**Product**

A hydraulic three-jaw power chuck with a through hole, for CNC lathes.

**Who needs it**

- Job shops turning bar and short blanks need quick clamping without a manual chuck key.
- Setters bore top jaws to suit each job on their own lathe.

**Targets**

- Outside diameter: 240 mm at most, with jaws in their normal place.
- Spindle face to front of jaws: 160 mm at most.
- Mass, ready to mount: 26 kg at most; fitted with a hoist.
- Passes 45 mm bar; grips work from 20 to 180 mm in bored jaws.
- Jaw opening: at least 6.5 mm on diameter.
- Total static grip: at least 70 kN at full pull.
- At 4,500 rpm, at least a third of the static grip remains.
- Run-out in freshly bored jaws: 0.03 mm at most.
- Life: five years, two shifts a day, 1,000 clampings a shift.
- Works in coolant and chips, greased each shift and cleaned inside every six months.

**Must fit**

- Spindle nose ISO 702-1 A2-6: 106.375 mm taper, six M12 bolts on 133.4 mm. Other noses will follow without a new chuck.
- The lathe's draw tube: M60 x 2 male thread, 33 kN pull or push, 16 mm travel. Its cylinder traps the oil if supply fails. Tube ends vary between lathes, so the fitter must set the chuck to the tube on the machine.
- Customers' 8-inch top jaws: 1.5 mm x 60° serrations, 14 mm slot, two M12 screws 25 mm apart.
- Customers' work stops, bolted to the face.

**Business**

- 3,000 a year.
- Works cost: €900 at most, with one set of top jaws.
- We are a workholding maker with a general machine shop, grinding, broaching and gear cutting. We buy castings, forgings, sheet-metal work, heat treatment, coatings and catalogue parts.

**Design reasoning**

**Turning 16 mm of pull into grip**

The lathe gives me 33 kN and 16 mm, and I owe 70 kN of grip and 6.5 mm of opening on diameter. Each jaw must move at least 3.25 mm, so the drive needs a ratio of up to about 4.9.

Bell-crank levers could do it. With a 12 mm short arm the long arm becomes 59 mm. Starting from a draw nut of about 34 mm radius, the pivot lands near 93 mm, behind the outer ends of the guideways. Each lever nose would also carry its load on a line. A sliding wedge carries it on faces, so I choose a central plunger with three leaning T-grooves, each holding a hook on a jaw.

The angle follows from the two targets. At 10° the jaws open only 5.6 mm. At 20° they open 11.6 mm, but even a loss-free wedge gives 33 / tan 20° = 91 kN, and 70% efficiency leaves 63 kN. At 13° the opening is 2 x 16 x tan 13° = 7.4 mm. The loss-free grip is 143 kN, and at an estimated 57% efficiency that leaves 82 kN.

Much of the loss comes from tilting. The work pushes on the middle of the soft jaw, 19.5 mm in front of the face, while the hook pulls about 51 mm behind it. Some 31 kN over 71 mm makes 2.2 kN m. The rails are 71.5 mm long, so their reactions lie about 48 mm apart, at roughly 45 kN each. At a friction of 0.08 they eat 7 to 8 kN, so a jaw that grips with 27 kN needs about 35 kN at its hook.

**Bolts and plunger want the same room**

The spindle bolts stand at 66.7 mm radius. A plunger wholly inside their 13.5 mm holes could be 119.9 mm across at most. At its rear end the wedge grooves reach out to 54.8 mm, which leaves under 5 mm of lip beside the hook's web. I make the plunger 132 mm and let the bolts pass through open grooves in both bore and plunger. The lips then have about 10 mm. They still spring outward under load, so the rim is relieved by 0.4 mm over them and the plunger runs on three lands between the bolts.

A 132 mm plunger can't enter through a 106 mm spindle taper. The taper therefore goes into a separate adapter, 17 mm thick, in the 170 mm rear recess usual on 8-inch chucks. Cutting it straight into the body would save a piece, but would shut the plunger out and tie the body to one nose. The adapter is also the rear stop.

A body of 210 x 91 mm holds all this. As a solid disc it would weigh 24.7 kg; at the permitted 240 mm it would weigh 32 kg. I stay at 210 mm.

**Jaws that carry the load**

Each master jaw has rails 56 mm wide and 15 mm thick, guided sideways by a 35 mm neck, with 0.04 mm play. The hook's head is 30 x 10 mm on a 14 mm web. With the jaws closed, its loaded faces are two strips 5.8 mm wide and 15.4 mm long: 35,000 / (2 x 5.8 x 15.4 - 9.8) = 207 MPa of pressure, with two grease holes taken off, on faces that slide at every clamping. That calls for a hard skin on a tough core, so jaws and plunger are case-hardened 20MnCr5. The roots of head and rails have a 2 mm radius. I estimate local peaks up to 725 MPa there, against perhaps 850 MPa that the case will bear in pulsating load. That margin is thin and must be proved. It is a factor of only 1.17, and a hook that breaks at speed lets its jaw fly out, so before release the hook's head must grow thicker, and the web and the root radii with it, until the peaks stay under 850 / 1.5 = 567 MPa. By how much is still to be worked out; it will narrow the loaded strips and thin the plunger's lips, so both must be checked again. All these sums must include the up to 5.7 kN that speed adds at each hook.

The soft jaws are C45, left soft so that the setter can bore them. A T-nut and two M12 screws clamp each one on the serrations, which carry the grip.

**What speed takes away**

One jaw set weighs about 1.7 kg with its centre 60 mm out. At 4,500 rpm it is flung outward with 1.7 x 0.060 x 471² = 22.6 kN. The draw tube holds the wedge in place, and I estimate that wedge and guides take a quarter. The grip loses 3 x 17 = 51 kN, and 31 kN remains. Counterweights would hold more, but they add pivots, mass and cost, and by this estimate the target is reached without them. It hangs on that quarter: if the test shows under about a fifth, less than a third of the grip remains, and counterweights or lighter jaws must come.

**Setting the chuck to the tube**

Shims would mean taking the chuck off again. Instead the draw nut turns inside the plunger, held by its flange in front of a retaining ring. With the top jaws and cover off, a tube wrench reaches four slots in its front. A sprung ball clicks every quarter turn, or 0.5 mm along the thread. A line on jaw 1 and two marks on the face show open and closed.

The pull goes from nut to ring and through six M8 screws to the plunger: 5.5 kN each, or 150 MPa on 36.6 mm². The flange tapers toward the front, because a square pocket would leave only 2.2 mm behind the wedge grooves. The taper leaves 4 mm.

**Making 3,000 a year**

The body starts as a forged ring of 42CrMo4, toughened at the forge, then turned, milled and drilled. To hold the cost I induction harden only the guideways and bore, which spares carburising a large piece and grinding out its distortion. The guideways run out through the rim, so a T-slot cutter can pass.

Plunger and adapter are also forged rings, turned and later ground. The master jaws are milled from bar: rails, neck, slots, teeth and hook must all be cut to size, so a shaped forging would still need machining on most faces. Soft jaws and T-nuts are milled from bar too. Draw nut, retaining ring and cover are turned from tube. Screws, balls, springs and grease nipples are catalogue parts.

**Putting it together**

Springs and steadying balls go into the guideway floors; they keep idle jaws from rattling. Each master jaw enters through the rear cavity and slides outward over its ball. Nut, ring, detent and plunger are joined on the bench. With the jaws 10 mm inside their places, this unit goes in from the rear and its wedges drive the jaws out. Adapter, cover and nipples follow, then T-nuts and soft jaws. The spindle bolts go in at the lathe.

**Against the brief**

- Diameter: met, 212.5 mm over the rail corners of the open jaws; the body itself is 210 mm.
- Spindle face to jaw front: met, 141 mm.
- Mass: met, 23.3 kg with adapter and soft jaws. A tapped hole in the rim takes a lifting eye.
- Bar: met, 52 mm at the narrowest place.
- Work size: met. The noses close to under 12 mm. At 180 mm an 8 mm deep step clears the screw heads and leaves 12 mm of jaw outside it. Many bores between about 90 and 175 mm cut into the screw sinks, so the gripped wall is broken there.
- Opening: met, 7.4 mm.
- Grip: 82 kN estimated, to be tested.
- Grip at 4,500 rpm: 31 kN, or 38%, estimated and to be tested. I rate the chuck to 4,500 rpm and no higher: at 5,000 rpm only about 19 kN would remain, under a quarter of the grip, and work could be thrown. The rating needs full pull and standard jaws flush with the rim; taller jaws or jaws set further out must run slower.
- Run-out: to be tested. Ground guides and boring the jaws while clamped serve it.
- Life: missed so far, with the jaw roots as the weak spot: their factor is 1.17 at best where I want 1.5. The thicker hook head and web and the larger root radii are still to be worked out, and the model below doesn't have them. The life must then be tested.
- Chips and coolant: to be tested. There are no rubber seals. The cover's sleeve overlaps the plunger throughout the stroke, but with a 0.5 mm gap all round, so fine chips are left to grease and cleaning.
- Spindle, draw tube and top jaws: met in their sizes, with a 106.375 mm taper and six M12 bolts on 133.4 mm; M60 x 2; 1.5 mm x 60° serrations, a 14 mm slot and M12 screws 25 mm apart. The nut sets to the tube on the machine, but how far tube ends vary must still be asked and held against its 17.5 mm of thread.
- Other noses: prepared for, not yet met. The body can stay, but its bolts stand on the A2-6 circle, so a nose with another circle needs an adapter with bolts of its own, still to be designed.
- Work stops: prepared for, with six M10 holes on a 182 mm circle in the face. The hole pattern of the customers' stops isn't known yet and must be asked for before release.
- Cost: not costed; it must be worked out against the €900 before release. Local hardening, jaws from bar and no counterweights serve it.

design.py (build123d, millimetres) builds the pieces and their assembly, and ends with product, the parts list, where each made piece names the folder of its shop programs. Its other words: bodies: what moves as one, the first standing still; joints: a tree, each at 0 in the pose drawn; holds_by: the pair that keeps a setting, or hand, or load; stops: copies that meet at the end of a range; couples: gears, screws, belts and cables; followers: pushed along until they touch; springs: their two ends; order: each copy with the way it comes from, and how far; show: about six seconds of the product at work; stands: false if it is held, hung or bolted down; mounted: what a wall, door or bench holds; spins: how it spins; part_of: the larger machine; yearly: how many are made in a year; spec: the ratings, loads, sizes and flows of such a product; tolerances: datums, sizes and fits that matter, by piece.

FILE: design.py
"""Three-jaw through-hole wedge power chuck, 210 mm, for an A2-6 spindle, drawn with its jaws open.

The pieces have z along the spindle, toward the work, and x along a jaw. A name that ends in _Z is a
level from the body's face, one that ends in _X a distance from the axis.
"""
from math import ceil, cos, radians, sqrt, tan

from build123d import *


JAWS = (0, 120, 240)
BETWEEN_JAWS = (60, 180, 300)
THROUGH_HOLE = 52
EDGE = 1
LEAD_IN = 0.5
PLAY = 0.04  # ground sliding fits
CLEAR = 0.4  # faces that only pass each other
PITCH = {4: 0.7, 5: 0.8, 6: 1, 8: 1.25, 10: 1.5, 12: 1.75}  # ISO metric coarse
DRILL_POINT = 140

# Wedge drive
STROKE, WEDGE_ANGLE = 16, 13
SLOPE = tan(radians(WEDGE_ANGLE))
JAW_STROKE = STROKE * SLOPE
WEDGE_X = 36  # groove floor at the plunger's shoulder
HEAD_W, HEAD_T, WEB_W = 30, 10, 14
ROOT_R = 2  # at the roots of the hook's head and of the rails; the lips that bear there are chamfered as much

# Ratings. The top speed holds at full pull, with the standard soft jaws flush with the rim. Each jaw is then flung out
# with FLUNG; the wedge can't be driven back, so it and the guides take a quarter of that, and the rest comes off the grip.
PULL, GRIP, TOP_SPEED, FLUNG = 33000, 82000, 4500, 22600

# Body
BODY_D, BODY_L, FACE_CHAMFER = 210, 91, 3
FACE_GROOVES, FACE_GROOVE_DEPTH = (164, 98), 0.6
BOLT_CIRCLE, BOLT_HOLE, BOLT_SINK_D, BOLT_SINK_DEPTH = 133.4, 13.5, 20, 13  # ISO 702-1 A2-6, M12
BOLT_ANGLES = [a + side * 15 for a in BETWEEN_JAWS for side in (-1, 1)]
BOLT_CHAMFER = 0.8
STOP_CIRCLE, STOP_M, THREAD_MOUTH = 182, 10, 0.2  # face holes for work stops
EYE_Z, EYE_M, EYE_MOUTH = -45, 10, 0.5  # for a DIN 580 lifting eye; two more holes keep the balance
STOP_DEPTH, EYE_DEPTH = 15, 18
RECESS_D, RECESS_DEPTH = 170, 5  # standard recess of an 8 inch power chuck
CAVITY_D, CAVITY_Z, ENTRY_D, FRONT_BORE = 132, -32, 80, 58
BOLT_GROOVE_W = 16  # behind the cavity's floor, the bolts lie in grooves of bore and plunger
NOTCH_X, NOTCH_Z, NOTCH_R = 82, -43, 10.5  # room for the hook's gusset

# Guideway and master jaw
JAW_W, JAW_END_X = 35, 104.5
RAIL_W, RAIL_FRONT_Z, RAIL_BACK_Z, RAIL_BEVEL = 56, -20, -35, 2
KEEL_W, KEEL_Z = HEAD_W, -38
CHANNEL_W, CHANNEL_Z = KEEL_W + 1, KEEL_Z - 0.5
SLOT_W, TEE_W, TEE_TOP_Z, TEE_FLOOR_Z = 14, 21.5, -9.5, -16.5  # 8 inch jaw standard: slot 14
TEE_END_X = 37.5  # the slot is blind, so that the toe shuts the wedge off from chips
TOOTH_PITCH, TOOTH_ANGLE, TOOTH_DEPTH = 1.5, 60, 1.05  # 8 inch jaw standard: 1.5 x 60 degrees
MASTER_TEETH, MASTER_TOP_Z = 44, 1.8
SHOULDER_X = JAW_END_X - MASTER_TEETH * TOOTH_PITCH
TOE_X, TOE_Z, TOE_CHAMFER = 33, CAVITY_Z + 0.5, 3  # inner end, under the cover
JAW_ENTRY = 46  # a master jaw goes in through the cavity, so far inside its place
HOOK_Z, WEB_X, GUSSET_R = -66, 57, 20
TIP_Z = HOOK_Z + 3  # from here both wedge faces taper by EDGE, to lead the hook into its groove
RELIEF_X, RELIEF_Z, RELIEF_R = 69, -27, 4.2  # room for the plunger's lips
NIPPLE_Z, NIPPLE_SINK_D, NIPPLE_SINK_DEPTH, NIPPLE_M, NIPPLE_DEPTH = -27.5, 17, 11, 6, 7
NIPPLE_AF, NIPPLE_HEX, NIPPLE_SHANK, NIPPLE_H, NIPPLE_HEAD, NIPPLE_NECK = 7, 3, 5.5, 10, 6.5, 4.5  # DIN 71412 A

# Grease ways of the master jaw
GREASE_X, GREASE_END_X = 80, 73
PLUG_M, PLUG_L, PLUG_Y, PLUG_DEPTH = 4, 4, (RAIL_W - CLEAR) / 2, 7
RAIL_OUTLET_D, RAIL_OUTLET_Y = 3.5, 22.5
GROOVE_Y, GROOVE_W, GROOVE_DEPTH, GROOVE_R = 23.5, 2, 0.6, 6
FRONT_GROOVE_X, BACK_GROOVE_X = (41, 96), (76, 95)
FEED_Z, FEED_ANGLE, FEED_D, FEED_L = -53, 36, 4.5, 43  # the plunger covers this level of the hook all through its stroke
WEDGE_OUTLET_D, WEDGE_OUTLET_Y, WEDGE_GROOVE_L = 2.5, 12, 27

# Stroke marks beside jaw 1, and the line on the master jaw that is read against them
TICK_X, TICK_L, TICK_DEPTH = JAW_END_X - 7.5 * TOOTH_PITCH, 5, 0.3

# Soft jaw and T-nut: 8 inch jaw standard, two M12 screws 25 apart
SOFT_L, SOFT_H, SOFT_Z, SOFT_SLOT_DEPTH = 95, 37, 1, 5
SOFT_TEETH = ceil(SOFT_L / TOOTH_PITCH)
NOSE_W, NOSE_ANGLE = 16, 30
JAW_SCREW_M, JAW_SCREW_L, JAW_SCREW_PITCH, JAW_SCREW_EDGE = 12, 30, 25, 24
JAW_SCREWS = (-JAW_SCREW_EDGE, -JAW_SCREW_EDGE - JAW_SCREW_PITCH)
JAW_HOLE, JAW_SINK_D, JAW_SINK_DEPTH = 13, 19, 21
TNUT_L, TNUT_H, TNUT_HEAD_W, TNUT_HEAD_H = 45, 20.5, 20.5, 6.5

# Cover
COVER_D, COVER_MOUTH = 84, 1.5
COVER_FLAT_X = SHOULDER_X - JAW_STROKE - CLEAR
COVER_CIRCLE, COVER_M, COVER_SCREW_L = 70, 5, 12
COVER_HOLE, COVER_SINK_D, COVER_SINK_DEPTH = 5.5, 9.5, 5.5
COVER_T, SLEEVE_D, COVER_L = -TEE_TOP_Z - CLEAR / 2, 57, 46

# Plunger, draw nut and retaining ring
PLUNGER_L, SKIRT_L, COLLAR_D, COLLAR_L = 25, 12, 74, 7
RIM_RELIEF = 0.4  # the loaded lips spring out by 0.1, so the rim runs in the bore only on the lands between the bolts
NUT_D, NUT_L, FLANGE_D, FLANGE_T, NUT_END_PLAY = 68, 25, 74, 10, 0.25
FLANGE_TAPER = 8  # the flange and its pocket narrow toward the front, to leave a wall behind the wedge grooves
DRAW_M, DRAW_PITCH, DRAW_L = 60, 2, 17.5  # draw tube thread M60 x 2
NUT_BORE, NUT_LIP, NUT_RELIEF_D = 53, 4.5, 61
WRENCH_SLOTS, WRENCH_W, WRENCH_DEPTH, WRENCH_R = 4, 8, 3, 28
DIMPLES, DIMPLE_D, DIMPLE_DEPTH = 4, 3.5, 1
RING_D, RING_T, RING_Z = 110, 13, CAVITY_Z - PLUNGER_L
RING_NOTCH_W, RING_NOTCH_X, RING_NOTCH_R = 40, 41, 5.5
RING_CIRCLE, RING_M, RING_SCREW_L, RING_THREAD_DEPTH = 92, 8, 20, 18
RING_HOLE, RING_SINK_D, RING_SINK_DEPTH = 9, 14, 8.3
RING_ANGLES = [a + side * 20 for a in BETWEEN_JAWS for side in (-1, 1)]

# Sprung balls: the draw nut's detent, and one that steadies each master jaw
DETENT_ANGLE, DETENT_Z = BETWEEN_JAWS[0], RING_Z - RING_T / 2
DETENT_BALL, DETENT_HOLE, DETENT_M, DETENT_SCREW_L, DETENT_THREAD_DEPTH = 5, 5.1, 6, 6, 9
DETENT_SPRING_D, DETENT_WIRE, DETENT_FREE = 4.8, 0.8, 14  # DIN 2098, 0.8 x 4 x 14
DETENT_BALL_X = NUT_D / 2 + sqrt(DETENT_BALL**2 - DIMPLE_D**2) / 2
DETENT_SCREW_X = RING_D / 2 - LEAD_IN
STEADY_X, STEADY_BALL, STEADY_HOLE, STEADY_FLOOR_Z = 92, 8, 8.2, -60
RAMP_L, RAMP_H = 2, 1  # the keel's end rides onto the ball
STEADY_SPRING_D, STEADY_WIRE, STEADY_FREE = 7.55, 1.25, 17  # DIN 2098, 1.25 x 6.3 x 17

# Spindle adapter: ISO 702-1 A2-6 short taper and drive button
ADAPTER_T, ADAPTER_Z, ADAPTER_PLAY = 17, RECESS_DEPTH - BODY_L, 0.02
TAPER_D, TAPER_ANGLE = 106.375, 7.125
BUTTON_D, BUTTON_DEPTH, BUTTON_ANGLES = 19.5, 8.5, [a + 15 for a in JAWS]
ADAPTER_CIRCLE, ADAPTER_M, ADAPTER_SCREW_L, ADAPTER_THREAD_DEPTH = 150, 6, 20, 12
ADAPTER_HOLE, ADAPTER_SINK_D, ADAPTER_SINK_DEPTH = 6.6, 11, 7

DOWN = (Align.CENTER, Align.CENTER, Align.MAX)
UP = (Align.CENTER, Align.CENTER, Align.MIN)


def on_circle(d, angles, z=0):
    return [Rot(0, 0, a) * Pos(d / 2, 0, z) for a in angles]


def radial(angle, r, z):
    """A place at radius r whose z points away from the axis."""
    return Rot(0, 0, angle) * Pos(r, 0, z) * Rot(0, 90, 0)


def mirrored(half):
    return half + [(-u, v) for u, v in reversed(half)]


def core_d(m):
    return round(m - PITCH[m] + 0.01, 1)


def core_depth(m, depth):
    """How deep the drill's full diameter goes under a blind thread."""
    return depth + 3 * PITCH[m]


def point_length(d):
    return d / 2 / tan(radians(DRILL_POINT / 2))


def turned(profile):
    """The solid of a list of (radius, z)."""
    with BuildPart() as solid:
        with BuildSketch(Plane.XZ):
            Polygon(*profile, align=None)
        revolve(axis=Axis.Z)
    return solid.part


def drilled(d, depth):
    return turned([(0, 0), (d / 2, 0), (d / 2, -depth), (0, -depth - point_length(d))])


def tapped(m, depth):
    return drilled(core_d(m), core_depth(m, depth)) + turned([(0, 0), (m / 2, 0), (m / 2, -depth), (0, -depth)])


def serration(teeth):
    """V-grooves across a face at z = 0, from x = 0 toward -x."""
    half = TOOTH_DEPTH * tan(radians(TOOTH_ANGLE / 2))
    with BuildPart() as grooves:
        with BuildSketch(Plane.XZ):
            with Locations([(-k * TOOTH_PITCH, 0) for k in range(teeth)]):
                Polygon((-half, 0), (0, -TOOTH_DEPTH), (half, 0), align=None)
        extrude(amount=JAW_W / 2, both=True)
    return grooves.part


def tick():
    """A V-line in a face at z = 0, from the origin to a round end on +y."""
    with BuildPart() as line:
        with BuildSketch(Plane.XZ):
            Polygon((-TICK_DEPTH, 0), (0, -TICK_DEPTH), (TICK_DEPTH, 0), align=None)
        extrude(amount=-TICK_L)
        with Locations((0, TICK_L)):
            Cone(0, TICK_DEPTH, TICK_DEPTH, align=DOWN)
    return line.part


def wedge_x(z, above=0):
    """Where the plane that lies so far above the wedge groove's floor crosses level z."""
    return WEDGE_X + (CAVITY_Z - z) * SLOPE + above / cos(radians(WEDGE_ANGLE))


def hook_inner(z):
    return wedge_x(z, PLAY / 2)


def hook_outer(z):
    return wedge_x(z, HEAD_T - PLAY / 2)


def on_hook(y, angle=WEDGE_ANGLE):
    """A place of the hook's inner face where grease arrives; its -z runs into the jaw, rising by the angle."""
    return Pos(hook_inner(FEED_Z), y, FEED_Z) * Rot(0, -90 - angle, 0)


def plug_places(y):
    """Both ends of a master jaw's cross drilling, with z pointing out."""
    return [Pos(GREASE_X, side * y, NIPPLE_Z) * Rot(-90 * side, 0, 0) for side in (-1, 1)]


def taper_r(z):
    return TAPER_D / 2 - (ADAPTER_T + z) * tan(radians(TAPER_ANGLE))


def make_body():
    r = BODY_D / 2
    with BuildPart() as body:
        add(turned([
            (COVER_D / 2, 0), (r - FACE_CHAMFER, 0), (r, -FACE_CHAMFER), (r, EDGE - BODY_L), (r - EDGE, -BODY_L),
            (RECESS_D / 2 + EDGE, -BODY_L), (RECESS_D / 2, EDGE - BODY_L), (RECESS_D / 2, ADAPTER_Z),
            (CAVITY_D / 2 + EDGE, ADAPTER_Z), (CAVITY_D / 2, ADAPTER_Z + EDGE), (CAVITY_D / 2, CAVITY_Z),
            (ENTRY_D / 2, CAVITY_Z), (ENTRY_D / 2, RAIL_FRONT_Z), (FRONT_BORE / 2, RAIL_FRONT_Z),
            (FRONT_BORE / 2, -COVER_T), (COVER_D / 2, -COVER_T)]))
        with BuildSketch(Plane.XZ):  # face grooves
            with Locations([(d / 2, 0) for d in FACE_GROOVES]):
                RegularPolygon(FACE_GROOVE_DEPTH, 4)
        revolve(axis=Axis.Z, mode=Mode.SUBTRACT)
        for angle in JAWS:  # guideways
            with BuildSketch(Plane.YZ.rotated((0, 0, angle))):
                Polygon(*mirrored([
                    (CHANNEL_W / 2, CHANNEL_Z), (CHANNEL_W / 2, RAIL_BACK_Z), ((RAIL_W + CLEAR) / 2, RAIL_BACK_Z),
                    ((RAIL_W + CLEAR) / 2, RAIL_FRONT_Z), (JAW_W / 2 + ROOT_R, RAIL_FRONT_Z),
                    (JAW_W / 2, RAIL_FRONT_Z + ROOT_R), (JAW_W / 2, 0)]), align=None)
            extrude(amount=r, mode=Mode.SUBTRACT)
        with BuildSketch(Plane.XY.offset(NOTCH_Z)):
            with Locations(on_circle(NOTCH_X, JAWS)):
                RectangleRounded(NOTCH_X, CHANNEL_W, NOTCH_R)
        extrude(amount=CHANNEL_Z - NOTCH_Z, mode=Mode.SUBTRACT)
        with BuildSketch(Plane.XY.offset(CAVITY_Z)):
            with Locations(on_circle(BOLT_CIRCLE / 2, BOLT_ANGLES)):
                SlotCenterToCenter(BOLT_CIRCLE / 2, BOLT_GROOVE_W)
        extrude(amount=ADAPTER_Z - CAVITY_Z, mode=Mode.SUBTRACT)
        with Locations([Pos(TICK_X - x, -JAW_W / 2) * Rot(0, 0, 180) for x in (0, JAW_STROKE)]):  # open and closed
            add(tick(), mode=Mode.SUBTRACT)
        with Locations(on_circle(2 * STEADY_X, JAWS, CHANNEL_Z)):
            Cylinder(STEADY_HOLE / 2, CHANNEL_Z - STEADY_FLOOR_Z, align=DOWN, mode=Mode.SUBTRACT)
        with Locations(on_circle(BOLT_CIRCLE, BOLT_ANGLES)):  # empty until the chuck is bolted to its spindle
            CounterBoreHole(BOLT_HOLE / 2, BOLT_SINK_D / 2, BOLT_SINK_DEPTH)
            Cone(BOLT_SINK_D / 2, BOLT_SINK_D / 2 + BOLT_CHAMFER, BOLT_CHAMFER, align=DOWN, mode=Mode.SUBTRACT)
        with Locations(on_circle(STOP_CIRCLE, BOLT_ANGLES)):
            add(tapped(STOP_M, STOP_DEPTH), mode=Mode.SUBTRACT)
            Cone(STOP_M / 2, STOP_M / 2 + THREAD_MOUTH, THREAD_MOUTH, align=DOWN, mode=Mode.SUBTRACT)
        with Locations(on_circle(COVER_CIRCLE, BETWEEN_JAWS)):
            Hole(COVER_M / 2, -RAIL_FRONT_Z)
        with Locations([place * Rot(180, 0, 0) for place in on_circle(ADAPTER_CIRCLE, BETWEEN_JAWS, ADAPTER_Z)]):
            add(tapped(ADAPTER_M, ADAPTER_THREAD_DEPTH), mode=Mode.SUBTRACT)
        with Locations([radial(a, r, EYE_Z) for a in BETWEEN_JAWS]):
            add(tapped(EYE_M, EYE_DEPTH), mode=Mode.SUBTRACT)
            Cone(EYE_M / 2, EYE_M / 2 + EYE_MOUTH, EYE_MOUTH, align=DOWN, mode=Mode.SUBTRACT)
    return body.part


def master_jaw_plan():
    """Half of the outline round the rails, from the outer end to the toe."""
    return [(JAW_END_X, JAW_W / 2), (JAW_END_X - RAIL_BEVEL, RAIL_W / 2),
            (TOE_X + TOE_CHAMFER, RAIL_W / 2), (TOE_X, RAIL_W / 2 - TOE_CHAMFER)]


def lip_room(side):
    """What is cut away on one side of the hook's web, for a lip of the plunger."""
    with BuildPart() as room:
        with BuildSketch(Plane.XZ.offset(side * WEB_W / 2)) as outline:
            Polygon((hook_outer(RELIEF_Z), RELIEF_Z), (hook_outer(TIP_Z), TIP_Z), (hook_outer(HOOK_Z) - EDGE, HOOK_Z),
                    (RELIEF_X, HOOK_Z), (RELIEF_X, RELIEF_Z), align=None)
            fillet(outline.vertices().group_by(Axis.Y)[-1], RELIEF_R)
        extrude(amount=side * RAIL_W / 2)
        floor = room.faces().sort_by_distance((0, 0, 0)).filter_by(Axis.Y)[0]
        fillet(floor.edges().filter_by_position(Axis.Z, HOOK_Z + EDGE, 0), ROOT_R)
    return room.part


def make_master_jaw():
    """Its origin is the middle of the body's face, with the jaw open."""
    flank, front, back = (JAW_W - PLAY) / 2, RAIL_FRONT_Z - PLAY / 2, RAIL_BACK_Z + PLAY / 2
    with BuildPart() as jaw:
        with BuildSketch(Plane.YZ.offset(TOE_X)) as section:
            Polygon(*mirrored([(KEEL_W / 2, KEEL_Z), (KEEL_W / 2, back), (RAIL_W / 2, back), (RAIL_W / 2, front),
                               (flank, front), (flank, MASTER_TOP_Z)]), align=None)
            fillet(section.vertices().sort_by_distance((0, front, 0))[:2], ROOT_R)
            with Locations((0, TEE_TOP_Z)):
                Rectangle(SLOT_W, MASTER_TOP_Z - TEE_TOP_Z, align=UP[1:], mode=Mode.SUBTRACT)
        extrude(amount=JAW_END_X - TOE_X)
        with BuildSketch():  # bevelled rail ends
            Polygon(*master_jaw_plan(), *[(x, -y) for x, y in reversed(master_jaw_plan())], align=None)
        extrude(amount=-HOOK_Z, both=True, mode=Mode.INTERSECT)
        with BuildSketch(Plane.XY.offset(TEE_FLOOR_Z)):
            with Locations((JAW_END_X, 0)):
                SlotOverall(2 * (JAW_END_X - TEE_END_X), TEE_W)
        extrude(amount=TEE_TOP_Z - TEE_FLOOR_Z, mode=Mode.SUBTRACT)
        with BuildSketch(Plane.XZ):  # toe, inner wedge face, step under the cover, ramp
            Polygon((0, TOE_Z), (0, HOOK_Z), (WEB_X, HOOK_Z), (WEB_X, TOE_Z), align=None)
            Polygon((0, 0), (0, HOOK_Z), (hook_inner(HOOK_Z), HOOK_Z), (hook_inner(0), 0), align=None)
            Polygon((0, MASTER_TOP_Z), (0, TEE_TOP_Z), (SHOULDER_X, TEE_TOP_Z), (SHOULDER_X, MASTER_TOP_Z), align=None)
            Polygon((JAW_END_X - RAMP_L, KEEL_Z), (JAW_END_X, KEEL_Z), (JAW_END_X, KEEL_Z + RAMP_H), align=None)
        extrude(amount=RAIL_W / 2, both=True, mode=Mode.SUBTRACT)
        with BuildSketch(Plane.XZ) as hook:
            Polygon((hook_inner(TOE_Z), TOE_Z), (hook_inner(TIP_Z), TIP_Z), (hook_inner(HOOK_Z) + EDGE, HOOK_Z),
                    (WEB_X, HOOK_Z), (WEB_X, KEEL_Z), (STEADY_X, KEEL_Z), (STEADY_X, TOE_Z), align=None)
            fillet(hook.vertices().sort_by_distance((WEB_X, KEEL_Z, 0))[0], GUSSET_R)
        extrude(amount=HEAD_W / 2, both=True)
        add([lip_room(side) for side in (-1, 1)], mode=Mode.SUBTRACT)
        with Locations((JAW_END_X, 0, MASTER_TOP_Z)):
            add(serration(MASTER_TEETH + 1), mode=Mode.SUBTRACT)
        with Locations(Pos(TICK_X, -flank, MASTER_TOP_Z) * Rot(90, 0, 0) * Rot(0, 0, 180)):
            add(tick(), mode=Mode.SUBTRACT)
        with Locations(radial(0, JAW_END_X, NIPPLE_Z)):  # grease way from the nipple
            Cylinder(NIPPLE_SINK_D / 2, NIPPLE_SINK_DEPTH, align=DOWN, mode=Mode.SUBTRACT)
            Cylinder(NIPPLE_M / 2, NIPPLE_SINK_DEPTH + NIPPLE_DEPTH, align=DOWN, mode=Mode.SUBTRACT)
            add(drilled(core_d(NIPPLE_M), JAW_END_X - GREASE_END_X), mode=Mode.SUBTRACT)
        with Locations(plug_places(RAIL_W / 2)):  # across to the rails, and out into their fronts and backs
            Hole(core_d(PLUG_M) / 2, RAIL_W / 2)
            Hole(PLUG_M / 2, PLUG_DEPTH)
        with Locations([(GREASE_X, side * RAIL_OUTLET_Y) for side in (-1, 1)]):
            Hole(RAIL_OUTLET_D / 2)
        with BuildSketch(Plane.XY.offset(front)):
            with Locations([(sum(FRONT_GROOVE_X) / 2, side * GROOVE_Y) for side in (-1, 1)]):
                SlotCenterToCenter(FRONT_GROOVE_X[1] - FRONT_GROOVE_X[0], GROOVE_W)
        extrude(amount=-GROOVE_DEPTH, mode=Mode.SUBTRACT)
        with BuildSketch(*[Plane.XZ.offset(side * GROOVE_Y) for side in (-1, 1)]):
            with Locations((sum(BACK_GROOVE_X) / 2, back + GROOVE_DEPTH - GROOVE_R)):
                SlotCenterToCenter(BACK_GROOVE_X[1] - BACK_GROOVE_X[0], 2 * GROOVE_R)
        extrude(amount=GROOVE_W / 2, both=True, mode=Mode.SUBTRACT)
        with Locations(on_hook(0, FEED_ANGLE) * Pos(0, 0, EDGE)):  # down to the inner wedge face, and across it
            add(drilled(FEED_D, EDGE + FEED_L), mode=Mode.SUBTRACT)
        with Locations(on_hook(0) * Pos(0, 0, GROOVE_R - GROOVE_DEPTH) * Rot(90, 0, 0)):
            Cylinder(GROOVE_R, WEDGE_GROOVE_L, mode=Mode.SUBTRACT)
        with Locations([on_hook(side * WEDGE_OUTLET_Y) for side in (-1, 1)]):  # through the head, to the gripping faces
            Hole(WEDGE_OUTLET_D / 2, HEAD_T + EDGE)
    return jaw.part


def soft_jaw_plan():
    bevel = (JAW_W - NOSE_W) / 2 * tan(radians(NOSE_ANGLE))
    half = [(0, JAW_W / 2), (bevel - SOFT_L, JAW_W / 2), (-SOFT_L, NOSE_W / 2)]
    return half + [(x, -y) for x, y in reversed(half)]


def make_soft_jaw():
    """Its origin is on the tips of the teeth, at the outer end."""
    with BuildPart() as jaw:
        with BuildSketch():
            Polygon(*soft_jaw_plan(), align=None)
        extrude(amount=SOFT_H)
        chamfer(jaw.edges().group_by(Axis.Z)[-1], LEAD_IN)
        with Locations((-SOFT_L / 2, 0)):
            Box(SOFT_L, SLOT_W, SOFT_SLOT_DEPTH, align=UP, mode=Mode.SUBTRACT)
        with Locations(Pos(-TOOTH_PITCH / 2, 0) * Rot(180, 0, 0)):
            add(serration(SOFT_TEETH), mode=Mode.SUBTRACT)
        with Locations([(x, 0, SOFT_H) for x in JAW_SCREWS]):
            CounterBoreHole(JAW_HOLE / 2, JAW_SINK_D / 2, JAW_SINK_DEPTH)
            Cone(JAW_SINK_D / 2, JAW_SINK_D / 2 + LEAD_IN, LEAD_IN, align=DOWN, mode=Mode.SUBTRACT)
    return jaw.part


def make_t_nut():
    """Its origin is on the shoulders, midway between the screws."""
    neck = (SLOT_W - PLAY) / 2
    with BuildPart() as nut:
        with BuildSketch(Plane.YZ):
            Polygon(*mirrored([(TNUT_HEAD_W / 2, -TNUT_HEAD_H), (TNUT_HEAD_W / 2, 0), (neck, 0),
                               (neck, TNUT_H - TNUT_HEAD_H)]), align=None)
        extrude(amount=TNUT_L / 2, both=True)
        chamfer(nut.edges().group_by(Axis.Z)[-1], LEAD_IN)
        with GridLocations(JAW_SCREW_PITCH, 0, 2, 1):
            Hole(JAW_SCREW_M / 2)
    return nut.part


def groove_places():
    """The middle of each wedge groove's floor at the plunger's shoulder: z runs along the groove, y out of it."""
    return [place * Rot(0, -WEDGE_ANGLE, 0) * Rot(0, 0, -90) for place in on_circle(2 * WEDGE_X, JAWS)]


def make_plunger():
    r, rear, pocket = (CAVITY_D - PLAY) / 2, -PLUNGER_L - SKIRT_L, FLANGE_T + NUT_END_PLAY - PLUNGER_L
    bore, collar, flange = FRONT_BORE / 2, COLLAR_D / 2, (FLANGE_D + CLEAR) / 2
    with BuildPart() as plunger:
        add(turned([
            (bore + EDGE, COLLAR_L), (collar - LEAD_IN, COLLAR_L), (collar, COLLAR_L - LEAD_IN), (collar, 0),
            (r - EDGE, 0), (r, -EDGE), (r, rear + LEAD_IN), (r - LEAD_IN, rear),
            (RING_D / 2 + LEAD_IN, rear), (RING_D / 2, rear + LEAD_IN), (RING_D / 2, -PLUNGER_L),
            (flange, -PLUNGER_L), (flange, pocket - FLANGE_TAPER), ((NUT_D + CLEAR) / 2, pocket),
            (bore, pocket), (bore, COLLAR_L - EDGE)]))
        with Locations(on_circle(BOLT_CIRCLE, BOLT_ANGLES)):
            Hole(BOLT_GROOVE_W / 2)
        for angle in JAWS:  # rim relieved over the lips, from bolt to bolt
            with BuildSketch(Plane.XZ.rotated((0, 0, angle - BOLT_ANGLES[0]))):
                with Locations((r, rear / 2)):
                    Rectangle(2 * RIM_RELIEF, -rear)
            revolve(axis=Axis.Z, revolution_arc=2 * BOLT_ANGLES[0], mode=Mode.SUBTRACT)
        neck = (WEB_W + CLEAR) / 2
        for place in groove_places():  # wedge grooves, with round ends at the roots of their lips
            with BuildSketch(Plane(place)):
                with Locations((0, HEAD_T / 2)):
                    SlotCenterToCenter(HEAD_W + CLEAR, HEAD_T)
                Polygon(*mirrored([(neck + ROOT_R, HEAD_T), (neck, HEAD_T + ROOT_R), (neck, r)]), align=None)
            extrude(amount=r, both=True, mode=Mode.SUBTRACT)
        with Locations([place * Rot(180, 0, 0) for place in on_circle(RING_CIRCLE, RING_ANGLES, -PLUNGER_L)]):
            add(tapped(RING_M, RING_THREAD_DEPTH), mode=Mode.SUBTRACT)
    return plunger.part


def make_draw_nut():
    r, flange = NUT_D / 2, FLANGE_D / 2
    with BuildPart() as nut:
        add(turned([
            (NUT_BORE / 2, 0), (r - LEAD_IN, 0), (flange, -FLANGE_TAPER), (flange, -FLANGE_T), (r, -FLANGE_T),
            (r, EDGE - NUT_L), (r - EDGE, -NUT_L), (DRAW_M / 2 + LEAD_IN, -NUT_L), (DRAW_M / 2, LEAD_IN - NUT_L),
            (DRAW_M / 2, DRAW_L - NUT_L), (NUT_RELIEF_D / 2, DRAW_L - NUT_L), (NUT_RELIEF_D / 2, -NUT_LIP),
            (NUT_BORE / 2, -NUT_LIP)]))
        with BuildSketch():  # slots for the tube wrench
            with PolarLocations(WRENCH_R / 2, WRENCH_SLOTS):
                SlotCenterToCenter(WRENCH_R, WRENCH_W)
        extrude(amount=-WRENCH_DEPTH, mode=Mode.SUBTRACT)
        with Locations([radial(k * 360 / DIMPLES, r, -FLANGE_T - RING_T / 2) for k in range(DIMPLES)]):
            add(drilled(DIMPLE_D, DIMPLE_DEPTH), mode=Mode.SUBTRACT)
    return nut.part


def make_retaining_ring():
    r, bore = (RING_D - PLAY) / 2, (NUT_D + CLEAR) / 2
    with BuildPart() as ring:
        add(turned([(bore + LEAD_IN, 0), (r - EDGE, 0), (r, -EDGE), (r, LEAD_IN - RING_T), (r - LEAD_IN, -RING_T),
                    (bore + LEAD_IN, -RING_T), (bore, LEAD_IN - RING_T), (bore, -LEAD_IN)]))
        with BuildSketch():  # notches that pass the hooks
            with Locations(on_circle(2 * RING_NOTCH_X + RING_NOTCH_W, JAWS)):
                RectangleRounded(RING_NOTCH_W, RING_NOTCH_W, RING_NOTCH_R)
        extrude(amount=-RING_T, mode=Mode.SUBTRACT)
        with Locations([place * Rot(180, 0, 0) for place in on_circle(RING_CIRCLE, RING_ANGLES, -RING_T)]):
            CounterBoreHole(RING_HOLE / 2, RING_SINK_D / 2, RING_SINK_DEPTH)
        with Locations(radial(DETENT_ANGLE, r, -RING_T / 2)):
            Hole(DETENT_HOLE / 2, r)
            Hole(DETENT_M / 2, DETENT_THREAD_DEPTH)
    return ring.part


def make_cover():
    r, bore, sleeve = (COVER_D - CLEAR / 2) / 2, THROUGH_HOLE / 2, SLEEVE_D / 2
    with BuildPart() as cover:
        add(turned([(bore + COVER_MOUTH, 0), (r, 0), (r, LEAD_IN - COVER_T), (r - LEAD_IN, -COVER_T), (sleeve, -COVER_T),
                    (sleeve, LEAD_IN - COVER_L), (sleeve - LEAD_IN, -COVER_L), (bore + EDGE, -COVER_L),
                    (bore, EDGE - COVER_L), (bore, -COVER_MOUTH)]))
        with Locations(on_circle(2 * COVER_FLAT_X + COVER_D, JAWS)):  # flats in front of the master jaws
            Box(COVER_D, COVER_D, COVER_T, align=DOWN, mode=Mode.SUBTRACT)
        with Locations(on_circle(COVER_CIRCLE, BETWEEN_JAWS)):
            CounterBoreHole(COVER_HOLE / 2, COVER_SINK_D / 2, COVER_SINK_DEPTH, COVER_T)
    return cover.part


def make_adapter():
    r = (RECESS_D - ADAPTER_PLAY) / 2
    with BuildPart() as adapter:
        add(turned([(taper_r(0), 0), (r - EDGE, 0), (r, -EDGE), (r, EDGE - ADAPTER_T), (r - EDGE, -ADAPTER_T),
                    (TAPER_D / 2 + EDGE, -ADAPTER_T), (taper_r(EDGE - ADAPTER_T), EDGE - ADAPTER_T)]))
        with Locations(on_circle(BOLT_CIRCLE, BOLT_ANGLES)):
            Hole(BOLT_HOLE / 2)
        with Locations(on_circle(BOLT_CIRCLE, BUTTON_ANGLES, -ADAPTER_T)):
            Cylinder(BUTTON_D / 2, BUTTON_DEPTH, align=UP, mode=Mode.SUBTRACT)
        with Locations([place * Rot(180, 0, 0) for place in on_circle(ADAPTER_CIRCLE, BETWEEN_JAWS, -ADAPTER_T)]):
            CounterBoreHole(ADAPTER_HOLE / 2, ADAPTER_SINK_D / 2, ADAPTER_SINK_DEPTH)
    return adapter.part


def make_cap_screw(m, length):
    """ISO 4762."""
    head, key = {5: (8.5, 4), 6: (10, 5), 8: (13, 6), 12: (18, 10)}[m]
    with BuildPart() as screw:
        Cylinder(head / 2, m, align=UP)
        Cylinder(m / 2, length, align=DOWN)
        chamfer(screw.edges().sort_by(Axis.Z)[-1], m / 10)
        chamfer(screw.edges().sort_by(Axis.Z)[0], LEAD_IN)
        with BuildSketch(Plane.XY.offset(m)):
            RegularPolygon(key / 2, 6, major_radius=False)
        extrude(amount=-m / 2, mode=Mode.SUBTRACT)
    return screw.part


def make_set_screw(m, length):
    """ISO 4026."""
    with BuildPart() as screw:
        Cylinder(m / 2, length, align=DOWN)
        chamfer(screw.edges().sort_by(Axis.Z)[0], LEAD_IN)
        with BuildSketch():
            RegularPolygon(m / 4, 6, major_radius=False)
        extrude(amount=-length / 3, mode=Mode.SUBTRACT)
    return screw.part


def make_grease_nipple():
    with BuildPart() as nipple:
        Cylinder(NIPPLE_M / 2, NIPPLE_SHANK, align=DOWN)
        with BuildSketch():
            RegularPolygon(NIPPLE_AF / 2, 6, major_radius=False)
        extrude(amount=NIPPLE_HEX)
        Cylinder(NIPPLE_NECK / 2, NIPPLE_H, align=UP)
        with Locations((0, 0, NIPPLE_H - NIPPLE_HEAD / 3)):
            Sphere(NIPPLE_HEAD / 2)
        split(bisect_by=Plane.XY.offset(NIPPLE_H), keep=Keep.BOTTOM)
        Hole(NIPPLE_NECK / 4)
    return nipple.part


def make_spring(d, wire, fitted):
    with BuildPart() as spring:
        Cylinder(d / 2, fitted, align=UP)
        Hole(d / 2 - wire)
    return spring.part


def seat(ball, d, wire):
    """How far from a ball's centre the end coil of a spring meets it."""
    return sqrt((ball / 2) ** 2 - (d / 2 - wire) ** 2)


DETENT_SPRING_X = DETENT_BALL_X + seat(DETENT_BALL, DETENT_SPRING_D, DETENT_WIRE)
DETENT_FITTED = DETENT_SCREW_X - DETENT_SCREW_L - DETENT_SPRING_X
STEADY_BALL_Z = KEEL_Z - STEADY_BALL / 2
STEADY_FITTED = STEADY_BALL_Z - seat(STEADY_BALL, STEADY_SPRING_D, STEADY_WIRE) - STEADY_FLOOR_Z

CHUCK = Pos(0, 0, BODY_D / 2) * Rot(90, 0, 0) * Rot(0, 0, 90)
GUIDES = [CHUCK * Rot(0, 0, a) for a in JAWS]
FLIP = Rot(180, 0, 0)

if __name__ == "__main__":
    master_jaw, soft_jaw, t_nut, nipple = make_master_jaw(), make_soft_jaw(), make_t_nut(), make_grease_nipple()
    jaw_screw, ring_screw = make_cap_screw(JAW_SCREW_M, JAW_SCREW_L), make_cap_screw(RING_M, RING_SCREW_L)
    cover_screw, adapter_screw = make_cap_screw(COVER_M, COVER_SCREW_L), make_cap_screw(ADAPTER_M, ADAPTER_SCREW_L)
    steady_ball, steady_spring = Sphere(STEADY_BALL / 2), make_spring(STEADY_SPRING_D, STEADY_WIRE, STEADY_FITTED)
    detent_spring = make_spring(DETENT_SPRING_D, DETENT_WIRE, DETENT_FITTED)
    detent_screw, plug = make_set_screw(DETENT_M, DETENT_SCREW_L), make_set_screw(PLUG_M, PLUG_L)
    jaw_seats = [g * Pos(JAW_END_X + x, 0, SOFT_Z + SOFT_H - JAW_SINK_DEPTH) for g in GUIDES for x in JAW_SCREWS]
    ring_seats = on_circle(RING_CIRCLE, RING_ANGLES, RING_Z - RING_T + RING_SINK_DEPTH)
    adapter_seats = on_circle(ADAPTER_CIRCLE, BETWEEN_JAWS, ADAPTER_Z - ADAPTER_T + ADAPTER_SINK_DEPTH)
    assembly = Compound(children=[
        CHUCK * make_body(),  # Body-1
        *[g * master_jaw for g in GUIDES],  # Master jaw
        *[g * Pos(JAW_END_X, 0, SOFT_Z) * soft_jaw for g in GUIDES],  # Soft jaw
        *[g * Pos(JAW_END_X + sum(JAW_SCREWS) / 2, 0, TEE_TOP_Z) * t_nut for g in GUIDES],  # T-nut
        *[place * jaw_screw for place in jaw_seats],  # Jaw screw
        *[g * radial(0, JAW_END_X - NIPPLE_SINK_DEPTH, NIPPLE_Z) * nipple for g in GUIDES],  # Grease nipple
        *[g * place * plug for g in GUIDES for place in plug_places(PLUG_Y)],  # Grease plug, thread lock
        *[g * Pos(STEADY_X, 0, STEADY_FLOOR_Z) * steady_spring for g in GUIDES],  # Steadying spring
        *[g * Pos(STEADY_X, 0, STEADY_BALL_Z) * steady_ball for g in GUIDES],  # Steadying ball
        CHUCK * Pos(0, 0, CAVITY_Z) * make_plunger(),  # Plunger-1
        CHUCK * Pos(0, 0, RING_Z + FLANGE_T) * Rot(0, 0, DETENT_ANGLE) * make_draw_nut(),  # Draw nut-1
        CHUCK * Pos(0, 0, RING_Z) * make_retaining_ring(),  # Retaining ring-1
        *[CHUCK * place * FLIP * ring_screw for place in ring_seats],  # Ring screw, thread lock
        CHUCK * radial(DETENT_ANGLE, DETENT_BALL_X, DETENT_Z) * Sphere(DETENT_BALL / 2),  # Detent ball-1
        CHUCK * radial(DETENT_ANGLE, DETENT_SPRING_X, DETENT_Z) * detent_spring,  # Detent spring-1
        CHUCK * radial(DETENT_ANGLE, DETENT_SCREW_X, DETENT_Z) * detent_screw,  # Detent screw, thread lock-1
        CHUCK * make_cover(),  # Cover-1
        *[CHUCK * place * cover_screw for place in on_circle(COVER_CIRCLE, BETWEEN_JAWS, -COVER_SINK_DEPTH)],  # Cover screw
        CHUCK * Pos(0, 0, ADAPTER_Z) * make_adapter(),  # Adapter-1
        *[CHUCK * place * FLIP * adapter_screw for place in adapter_seats],  # Adapter screw
    ])


def point(angle, r, z, aside=0):
    return list((CHUCK * Rot(0, 0, angle) * Pos(r, aside, z)).position)


def way(angle, outward, forward=0):
    return list(Vector(point(angle, outward, forward)) - Vector(point(0, 0, 0)))


def copies(name, count):
    return [f"{name}-{n + 1}" for n in range(count)]


def plug_name(n, side):
    return f"Grease plug, thread lock-{2 * n - (side < 0)}"


FRONT, REAR = way(0, 0, 1), way(0, 0, -1)
NUMBERED = list(enumerate(JAWS, 1))
NIPPLE = point(0, JAW_END_X - NIPPLE_SINK_DEPTH, NIPPLE_Z)
RAIL_OUTLET = point(0, GREASE_X, RAIL_FRONT_Z - EDGE, RAIL_OUTLET_Y)
WEDGE_OUTLET = list((CHUCK * on_hook(WEDGE_OUTLET_Y) * Pos(0, 0, EDGE - HEAD_T)).position)

product = {
    "name": "Three-jaw through-hole hydraulic power chuck, 210 mm",
    "yearly": 3000,
    "part_of": "CNC lathe",
    "stands": False,
    "mounted": ["Adapter-1"],  # six M12 bolts, put in at the lathe, clamp body and adapter to the spindle
    "pieces": {
        "Body": {"folder": "body", "material": "alloy steel 42CrMo4", "finish": "polished steel"},  # ground bright
        "Master jaw": {"folder": "master_jaw", "material": "case-hardening steel 20MnCr5", "finish": "steel"},
        "Soft jaw": {"folder": "soft_jaw", "material": "steel C45", "finish": "steel"},
        "T-nut": {"folder": "t_nut", "material": "alloy steel 42CrMo4", "finish": "blackened steel"},
        "Plunger": {"folder": "plunger", "material": "case-hardening steel 20MnCr5", "finish": "steel"},
        "Draw nut": {"folder": "draw_nut", "material": "steel C45", "finish": "blackened steel"},
        "Retaining ring": {"folder": "retaining_ring", "material": "alloy steel 42CrMo4", "finish": "steel"},
        "Cover": {"folder": "cover", "material": "steel C45", "finish": "blackened steel"},
        "Adapter": {"folder": "adapter", "material": "case-hardening steel 20MnCr5", "finish": "steel"},
        # the cap screws are class 12.9
        "Jaw screw": {"bought": f"ISO4762 M{JAW_SCREW_M}x{JAW_SCREW_L}", "finish": "blackened steel"},
        "Ring screw, thread lock": {"bought": f"ISO4762 M{RING_M}x{RING_SCREW_L}", "finish": "blackened steel"},
        "Cover screw": {"bought": f"ISO4762 M{COVER_M}x{COVER_SCREW_L}", "finish": "blackened steel"},
        "Adapter screw": {"bought": f"ISO4762 M{ADAPTER_M}x{ADAPTER_SCREW_L}", "finish": "blackened steel"},
        "Detent screw, thread lock": {"bought": f"ISO4026 M{DETENT_M}x{DETENT_SCREW_L}", "finish": "blackened steel"},
        "Grease plug, thread lock": {"bought": f"ISO4026 M{PLUG_M}x{PLUG_L}", "finish": "blackened steel"},
        "Detent ball": {"bought": f"BALL {DETENT_BALL}"},
        "Steadying ball": {"bought": f"BALL {STEADY_BALL}"},
        "Detent spring": {"bought": f"compression spring {DETENT_WIRE} x {DETENT_SPRING_D} x {DETENT_FREE} free",
                          "material": "spring steel", "finish": "steel"},
        "Steadying spring": {"bought": f"compression spring {STEADY_WIRE} x {STEADY_SPRING_D} x {STEADY_FREE} free",
                             "material": "spring steel", "finish": "steel"},
        "Grease nipple": {"bought": "grease nipple DIN 71412 A M6x1", "material": "steel", "finish": "zinc steel",
                          "threads": [{"male": True, "d": NIPPLE_M, "pitch": PITCH[NIPPLE_M],
                                       "from": [0, 0, 0], "to": [0, 0, -NIPPLE_SHANK]}]},
    },
    "bodies": {
        "body": ["Body-1"],
        "plunger": ["Plunger-1", "Retaining ring-1", *copies("Ring screw, thread lock", 6),
                    "Detent screw, thread lock-1", "Detent spring-1"],
        "draw nut": ["Draw nut-1"],
        "detent ball": ["Detent ball-1"],
        # with its screws slack, a soft jaw can be reset up to nine teeth outward, or turned round
        **{f"jaw {n}": [f"Master jaw-{n}", f"Soft jaw-{n}", f"T-nut-{n}", f"Grease nipple-{n}",
                        f"Jaw screw-{2 * n - 1}", f"Jaw screw-{2 * n}", plug_name(n, -1), plug_name(n, 1)] for n, _ in NUMBERED},
    },
    "joints": [
        {"name": "draw", "type": "slide", "on": "body", "moves": "plunger", "at": point(0, 0, CAVITY_Z),
         "axis": REAR, "range": [0, STROKE], "holds_by": "load"},  # by the cylinder's oil, through the draw tube
        *[{"name": f"jaw {n}", "type": "slide", "on": "body", "moves": f"jaw {n}", "at": point(a, STEADY_X, NIPPLE_Z),
           "axis": way(a, -1), "range": [0, JAW_STROKE]} for n, a in NUMBERED],
        {"name": "stroke setting", "type": "hinge", "on": "plunger", "moves": "draw nut", "at": point(0, 0, DETENT_Z),
         "axis": FRONT, "holds_by": ["Detent ball-1", "Draw nut-1"]},
        {"name": "detent", "type": "slide", "on": "plunger", "moves": "detent ball",
         "at": point(DETENT_ANGLE, DETENT_BALL_X, DETENT_Z), "axis": way(DETENT_ANGLE, 1), "range": [0, DIMPLE_DEPTH]},
    ],
    # each couple is a sliding wedge
    "couples": [{"follows": f"jaw {n}", "drive": "draw", "ratio": SLOPE, "between": [f"Master jaw-{n}", "Plunger-1"]}
                for n, _ in NUMBERED],
    "followers": [{"joint": "detent", "between": ["Detent ball-1", "Draw nut-1"], "toward": -1}],
    "stops": [
        {"joint": "draw", "at": 0, "between": ["Plunger-1", "Body-1"]},
        {"joint": "draw", "at": STROKE, "between": ["Retaining ring-1", "Adapter-1"]},
    ],
    "springs": [{"copy": "Detent spring-1",
                 "from": ["detent ball", point(DETENT_ANGLE, DETENT_SPRING_X, DETENT_Z)],
                 "to": ["plunger", point(DETENT_ANGLE, DETENT_SPRING_X + DETENT_FITTED, DETENT_Z)]}],
    "order": [
        {"put": ["Body-1"]},
        {"put": copies("Steadying spring", 3), "from": FRONT, "travel": 70},
        {"put": copies("Steadying ball", 3), "from": FRONT, "travel": 60},
        *[step for n, a in NUMBERED for step in (
            {"group": f"plugged jaw {n}", "steps": [
                {"put": [f"Master jaw-{n}"]},
                *[{"put": [plug_name(n, side)], "from": way(a + 90, side), "travel": 10} for side in (-1, 1)]]},
            {"put": [f"@plugged jaw {n}"], "path": [way(a, -JAW_ENTRY), way(a, 0, -100)]})],
        {"group": "wedge", "steps": [
            {"put": ["Retaining ring-1"]},
            {"put": ["Draw nut-1"], "from": FRONT, "travel": 20},
            {"put": ["Detent ball-1"], "from": way(DETENT_ANGLE, 1), "travel": 30},
            {"put": ["Detent spring-1"], "from": way(DETENT_ANGLE, 1), "travel": 30},
            {"put": ["Detent screw, thread lock-1"], "from": way(DETENT_ANGLE, 1), "travel": 15},
            {"put": ["Plunger-1"], "from": FRONT, "travel": 30},
            {"put": copies("Ring screw, thread lock", 6), "from": REAR, "travel": 45}]},
        # the jaws start 10 inside their places, and the wedge drives them out as it goes in
        {"put": ["@wedge"], "from": REAR, "travel": 70},
        {"put": ["Adapter-1"], "from": REAR, "travel": 20},
        {"put": copies("Adapter screw", 3), "from": REAR, "travel": 35},
        {"put": ["Cover-1"], "from": FRONT, "travel": 55},
        {"put": copies("Cover screw", 3), "from": FRONT, "travel": 25},
        *[{"put": [f"Grease nipple-{n}"], "from": way(a, 1), "travel": 25} for n, a in NUMBERED],
        *[{"put": [f"T-nut-{n}"], "from": way(a, 1), "travel": 65} for n, a in NUMBERED],
        {"put": copies("Soft jaw", 3), "from": FRONT, "travel": 15},
        {"put": copies("Jaw screw", 6), "from": FRONT, "travel": 55},
    ],
    "spins": {"axis": FRONT, "at": point(0, 0, 0)},  # turned by the lathe's spindle
    "show": [
        {"move": {"draw": STROKE}, "seconds": 1.5},
        {"move": {"spin": 720}, "seconds": 3},
        {"move": {"draw": 0}, "seconds": 1.5},
    ],
    "tolerances": {
        "Soft jaw": {"general": "ISO 2768-mK", "features": [
            {"at": [-SOFT_L / 2, side * SLOT_W / 2, SOFT_SLOT_DEPTH / 2], "place": 0.01} for side in (-1, 1)]},
    },
    "spec": {
        "size": [BODY_D, SOFT_Z + SOFT_H + ADAPTER_T - ADAPTER_Z, BODY_D],
        "grams": 23300,  # with adapter and soft jaws
        "rpm": TOP_SPEED,
        "mates": [["Adapter-1", "A2-6 chuck"], ["Body-1", "power chuck 8 in"], ["Master jaw-1", "jaw 8 in"],
                  ["Draw nut-1", f"M{DRAW_M}x{DRAW_PITCH}"], ["Body-1", f"PCD {BOLT_CIRCLE}"]],
        "work": [{"drive": "draw", "by": "fluid", "out": "jaw 1", "travel": JAW_STROKE, "newtons": GRIP / 3, "rated": PULL}],
        "flows": [{"of": "grease", "bore": WEDGE_OUTLET_D, "in": NIPPLE, "out": out} for out in (WEDGE_OUTLET, RAIL_OUTLET)],
        "loads": [{"on": "Draw nut-1", "newtons": PULL, "way": REAR},
                  *[{"on": f"Master jaw-{n}", "newtons": FLUNG, "way": way(a, 1)} for n, a in NUMBERED],
                  *[{"on": f"Soft jaw-{n}", "newtons": GRIP / 3, "way": way(a, 1),
                     "at": point(a, JAW_END_X - SOFT_L, SOFT_Z + SOFT_H / 2)} for n, a in NUMBERED]],
    },
}
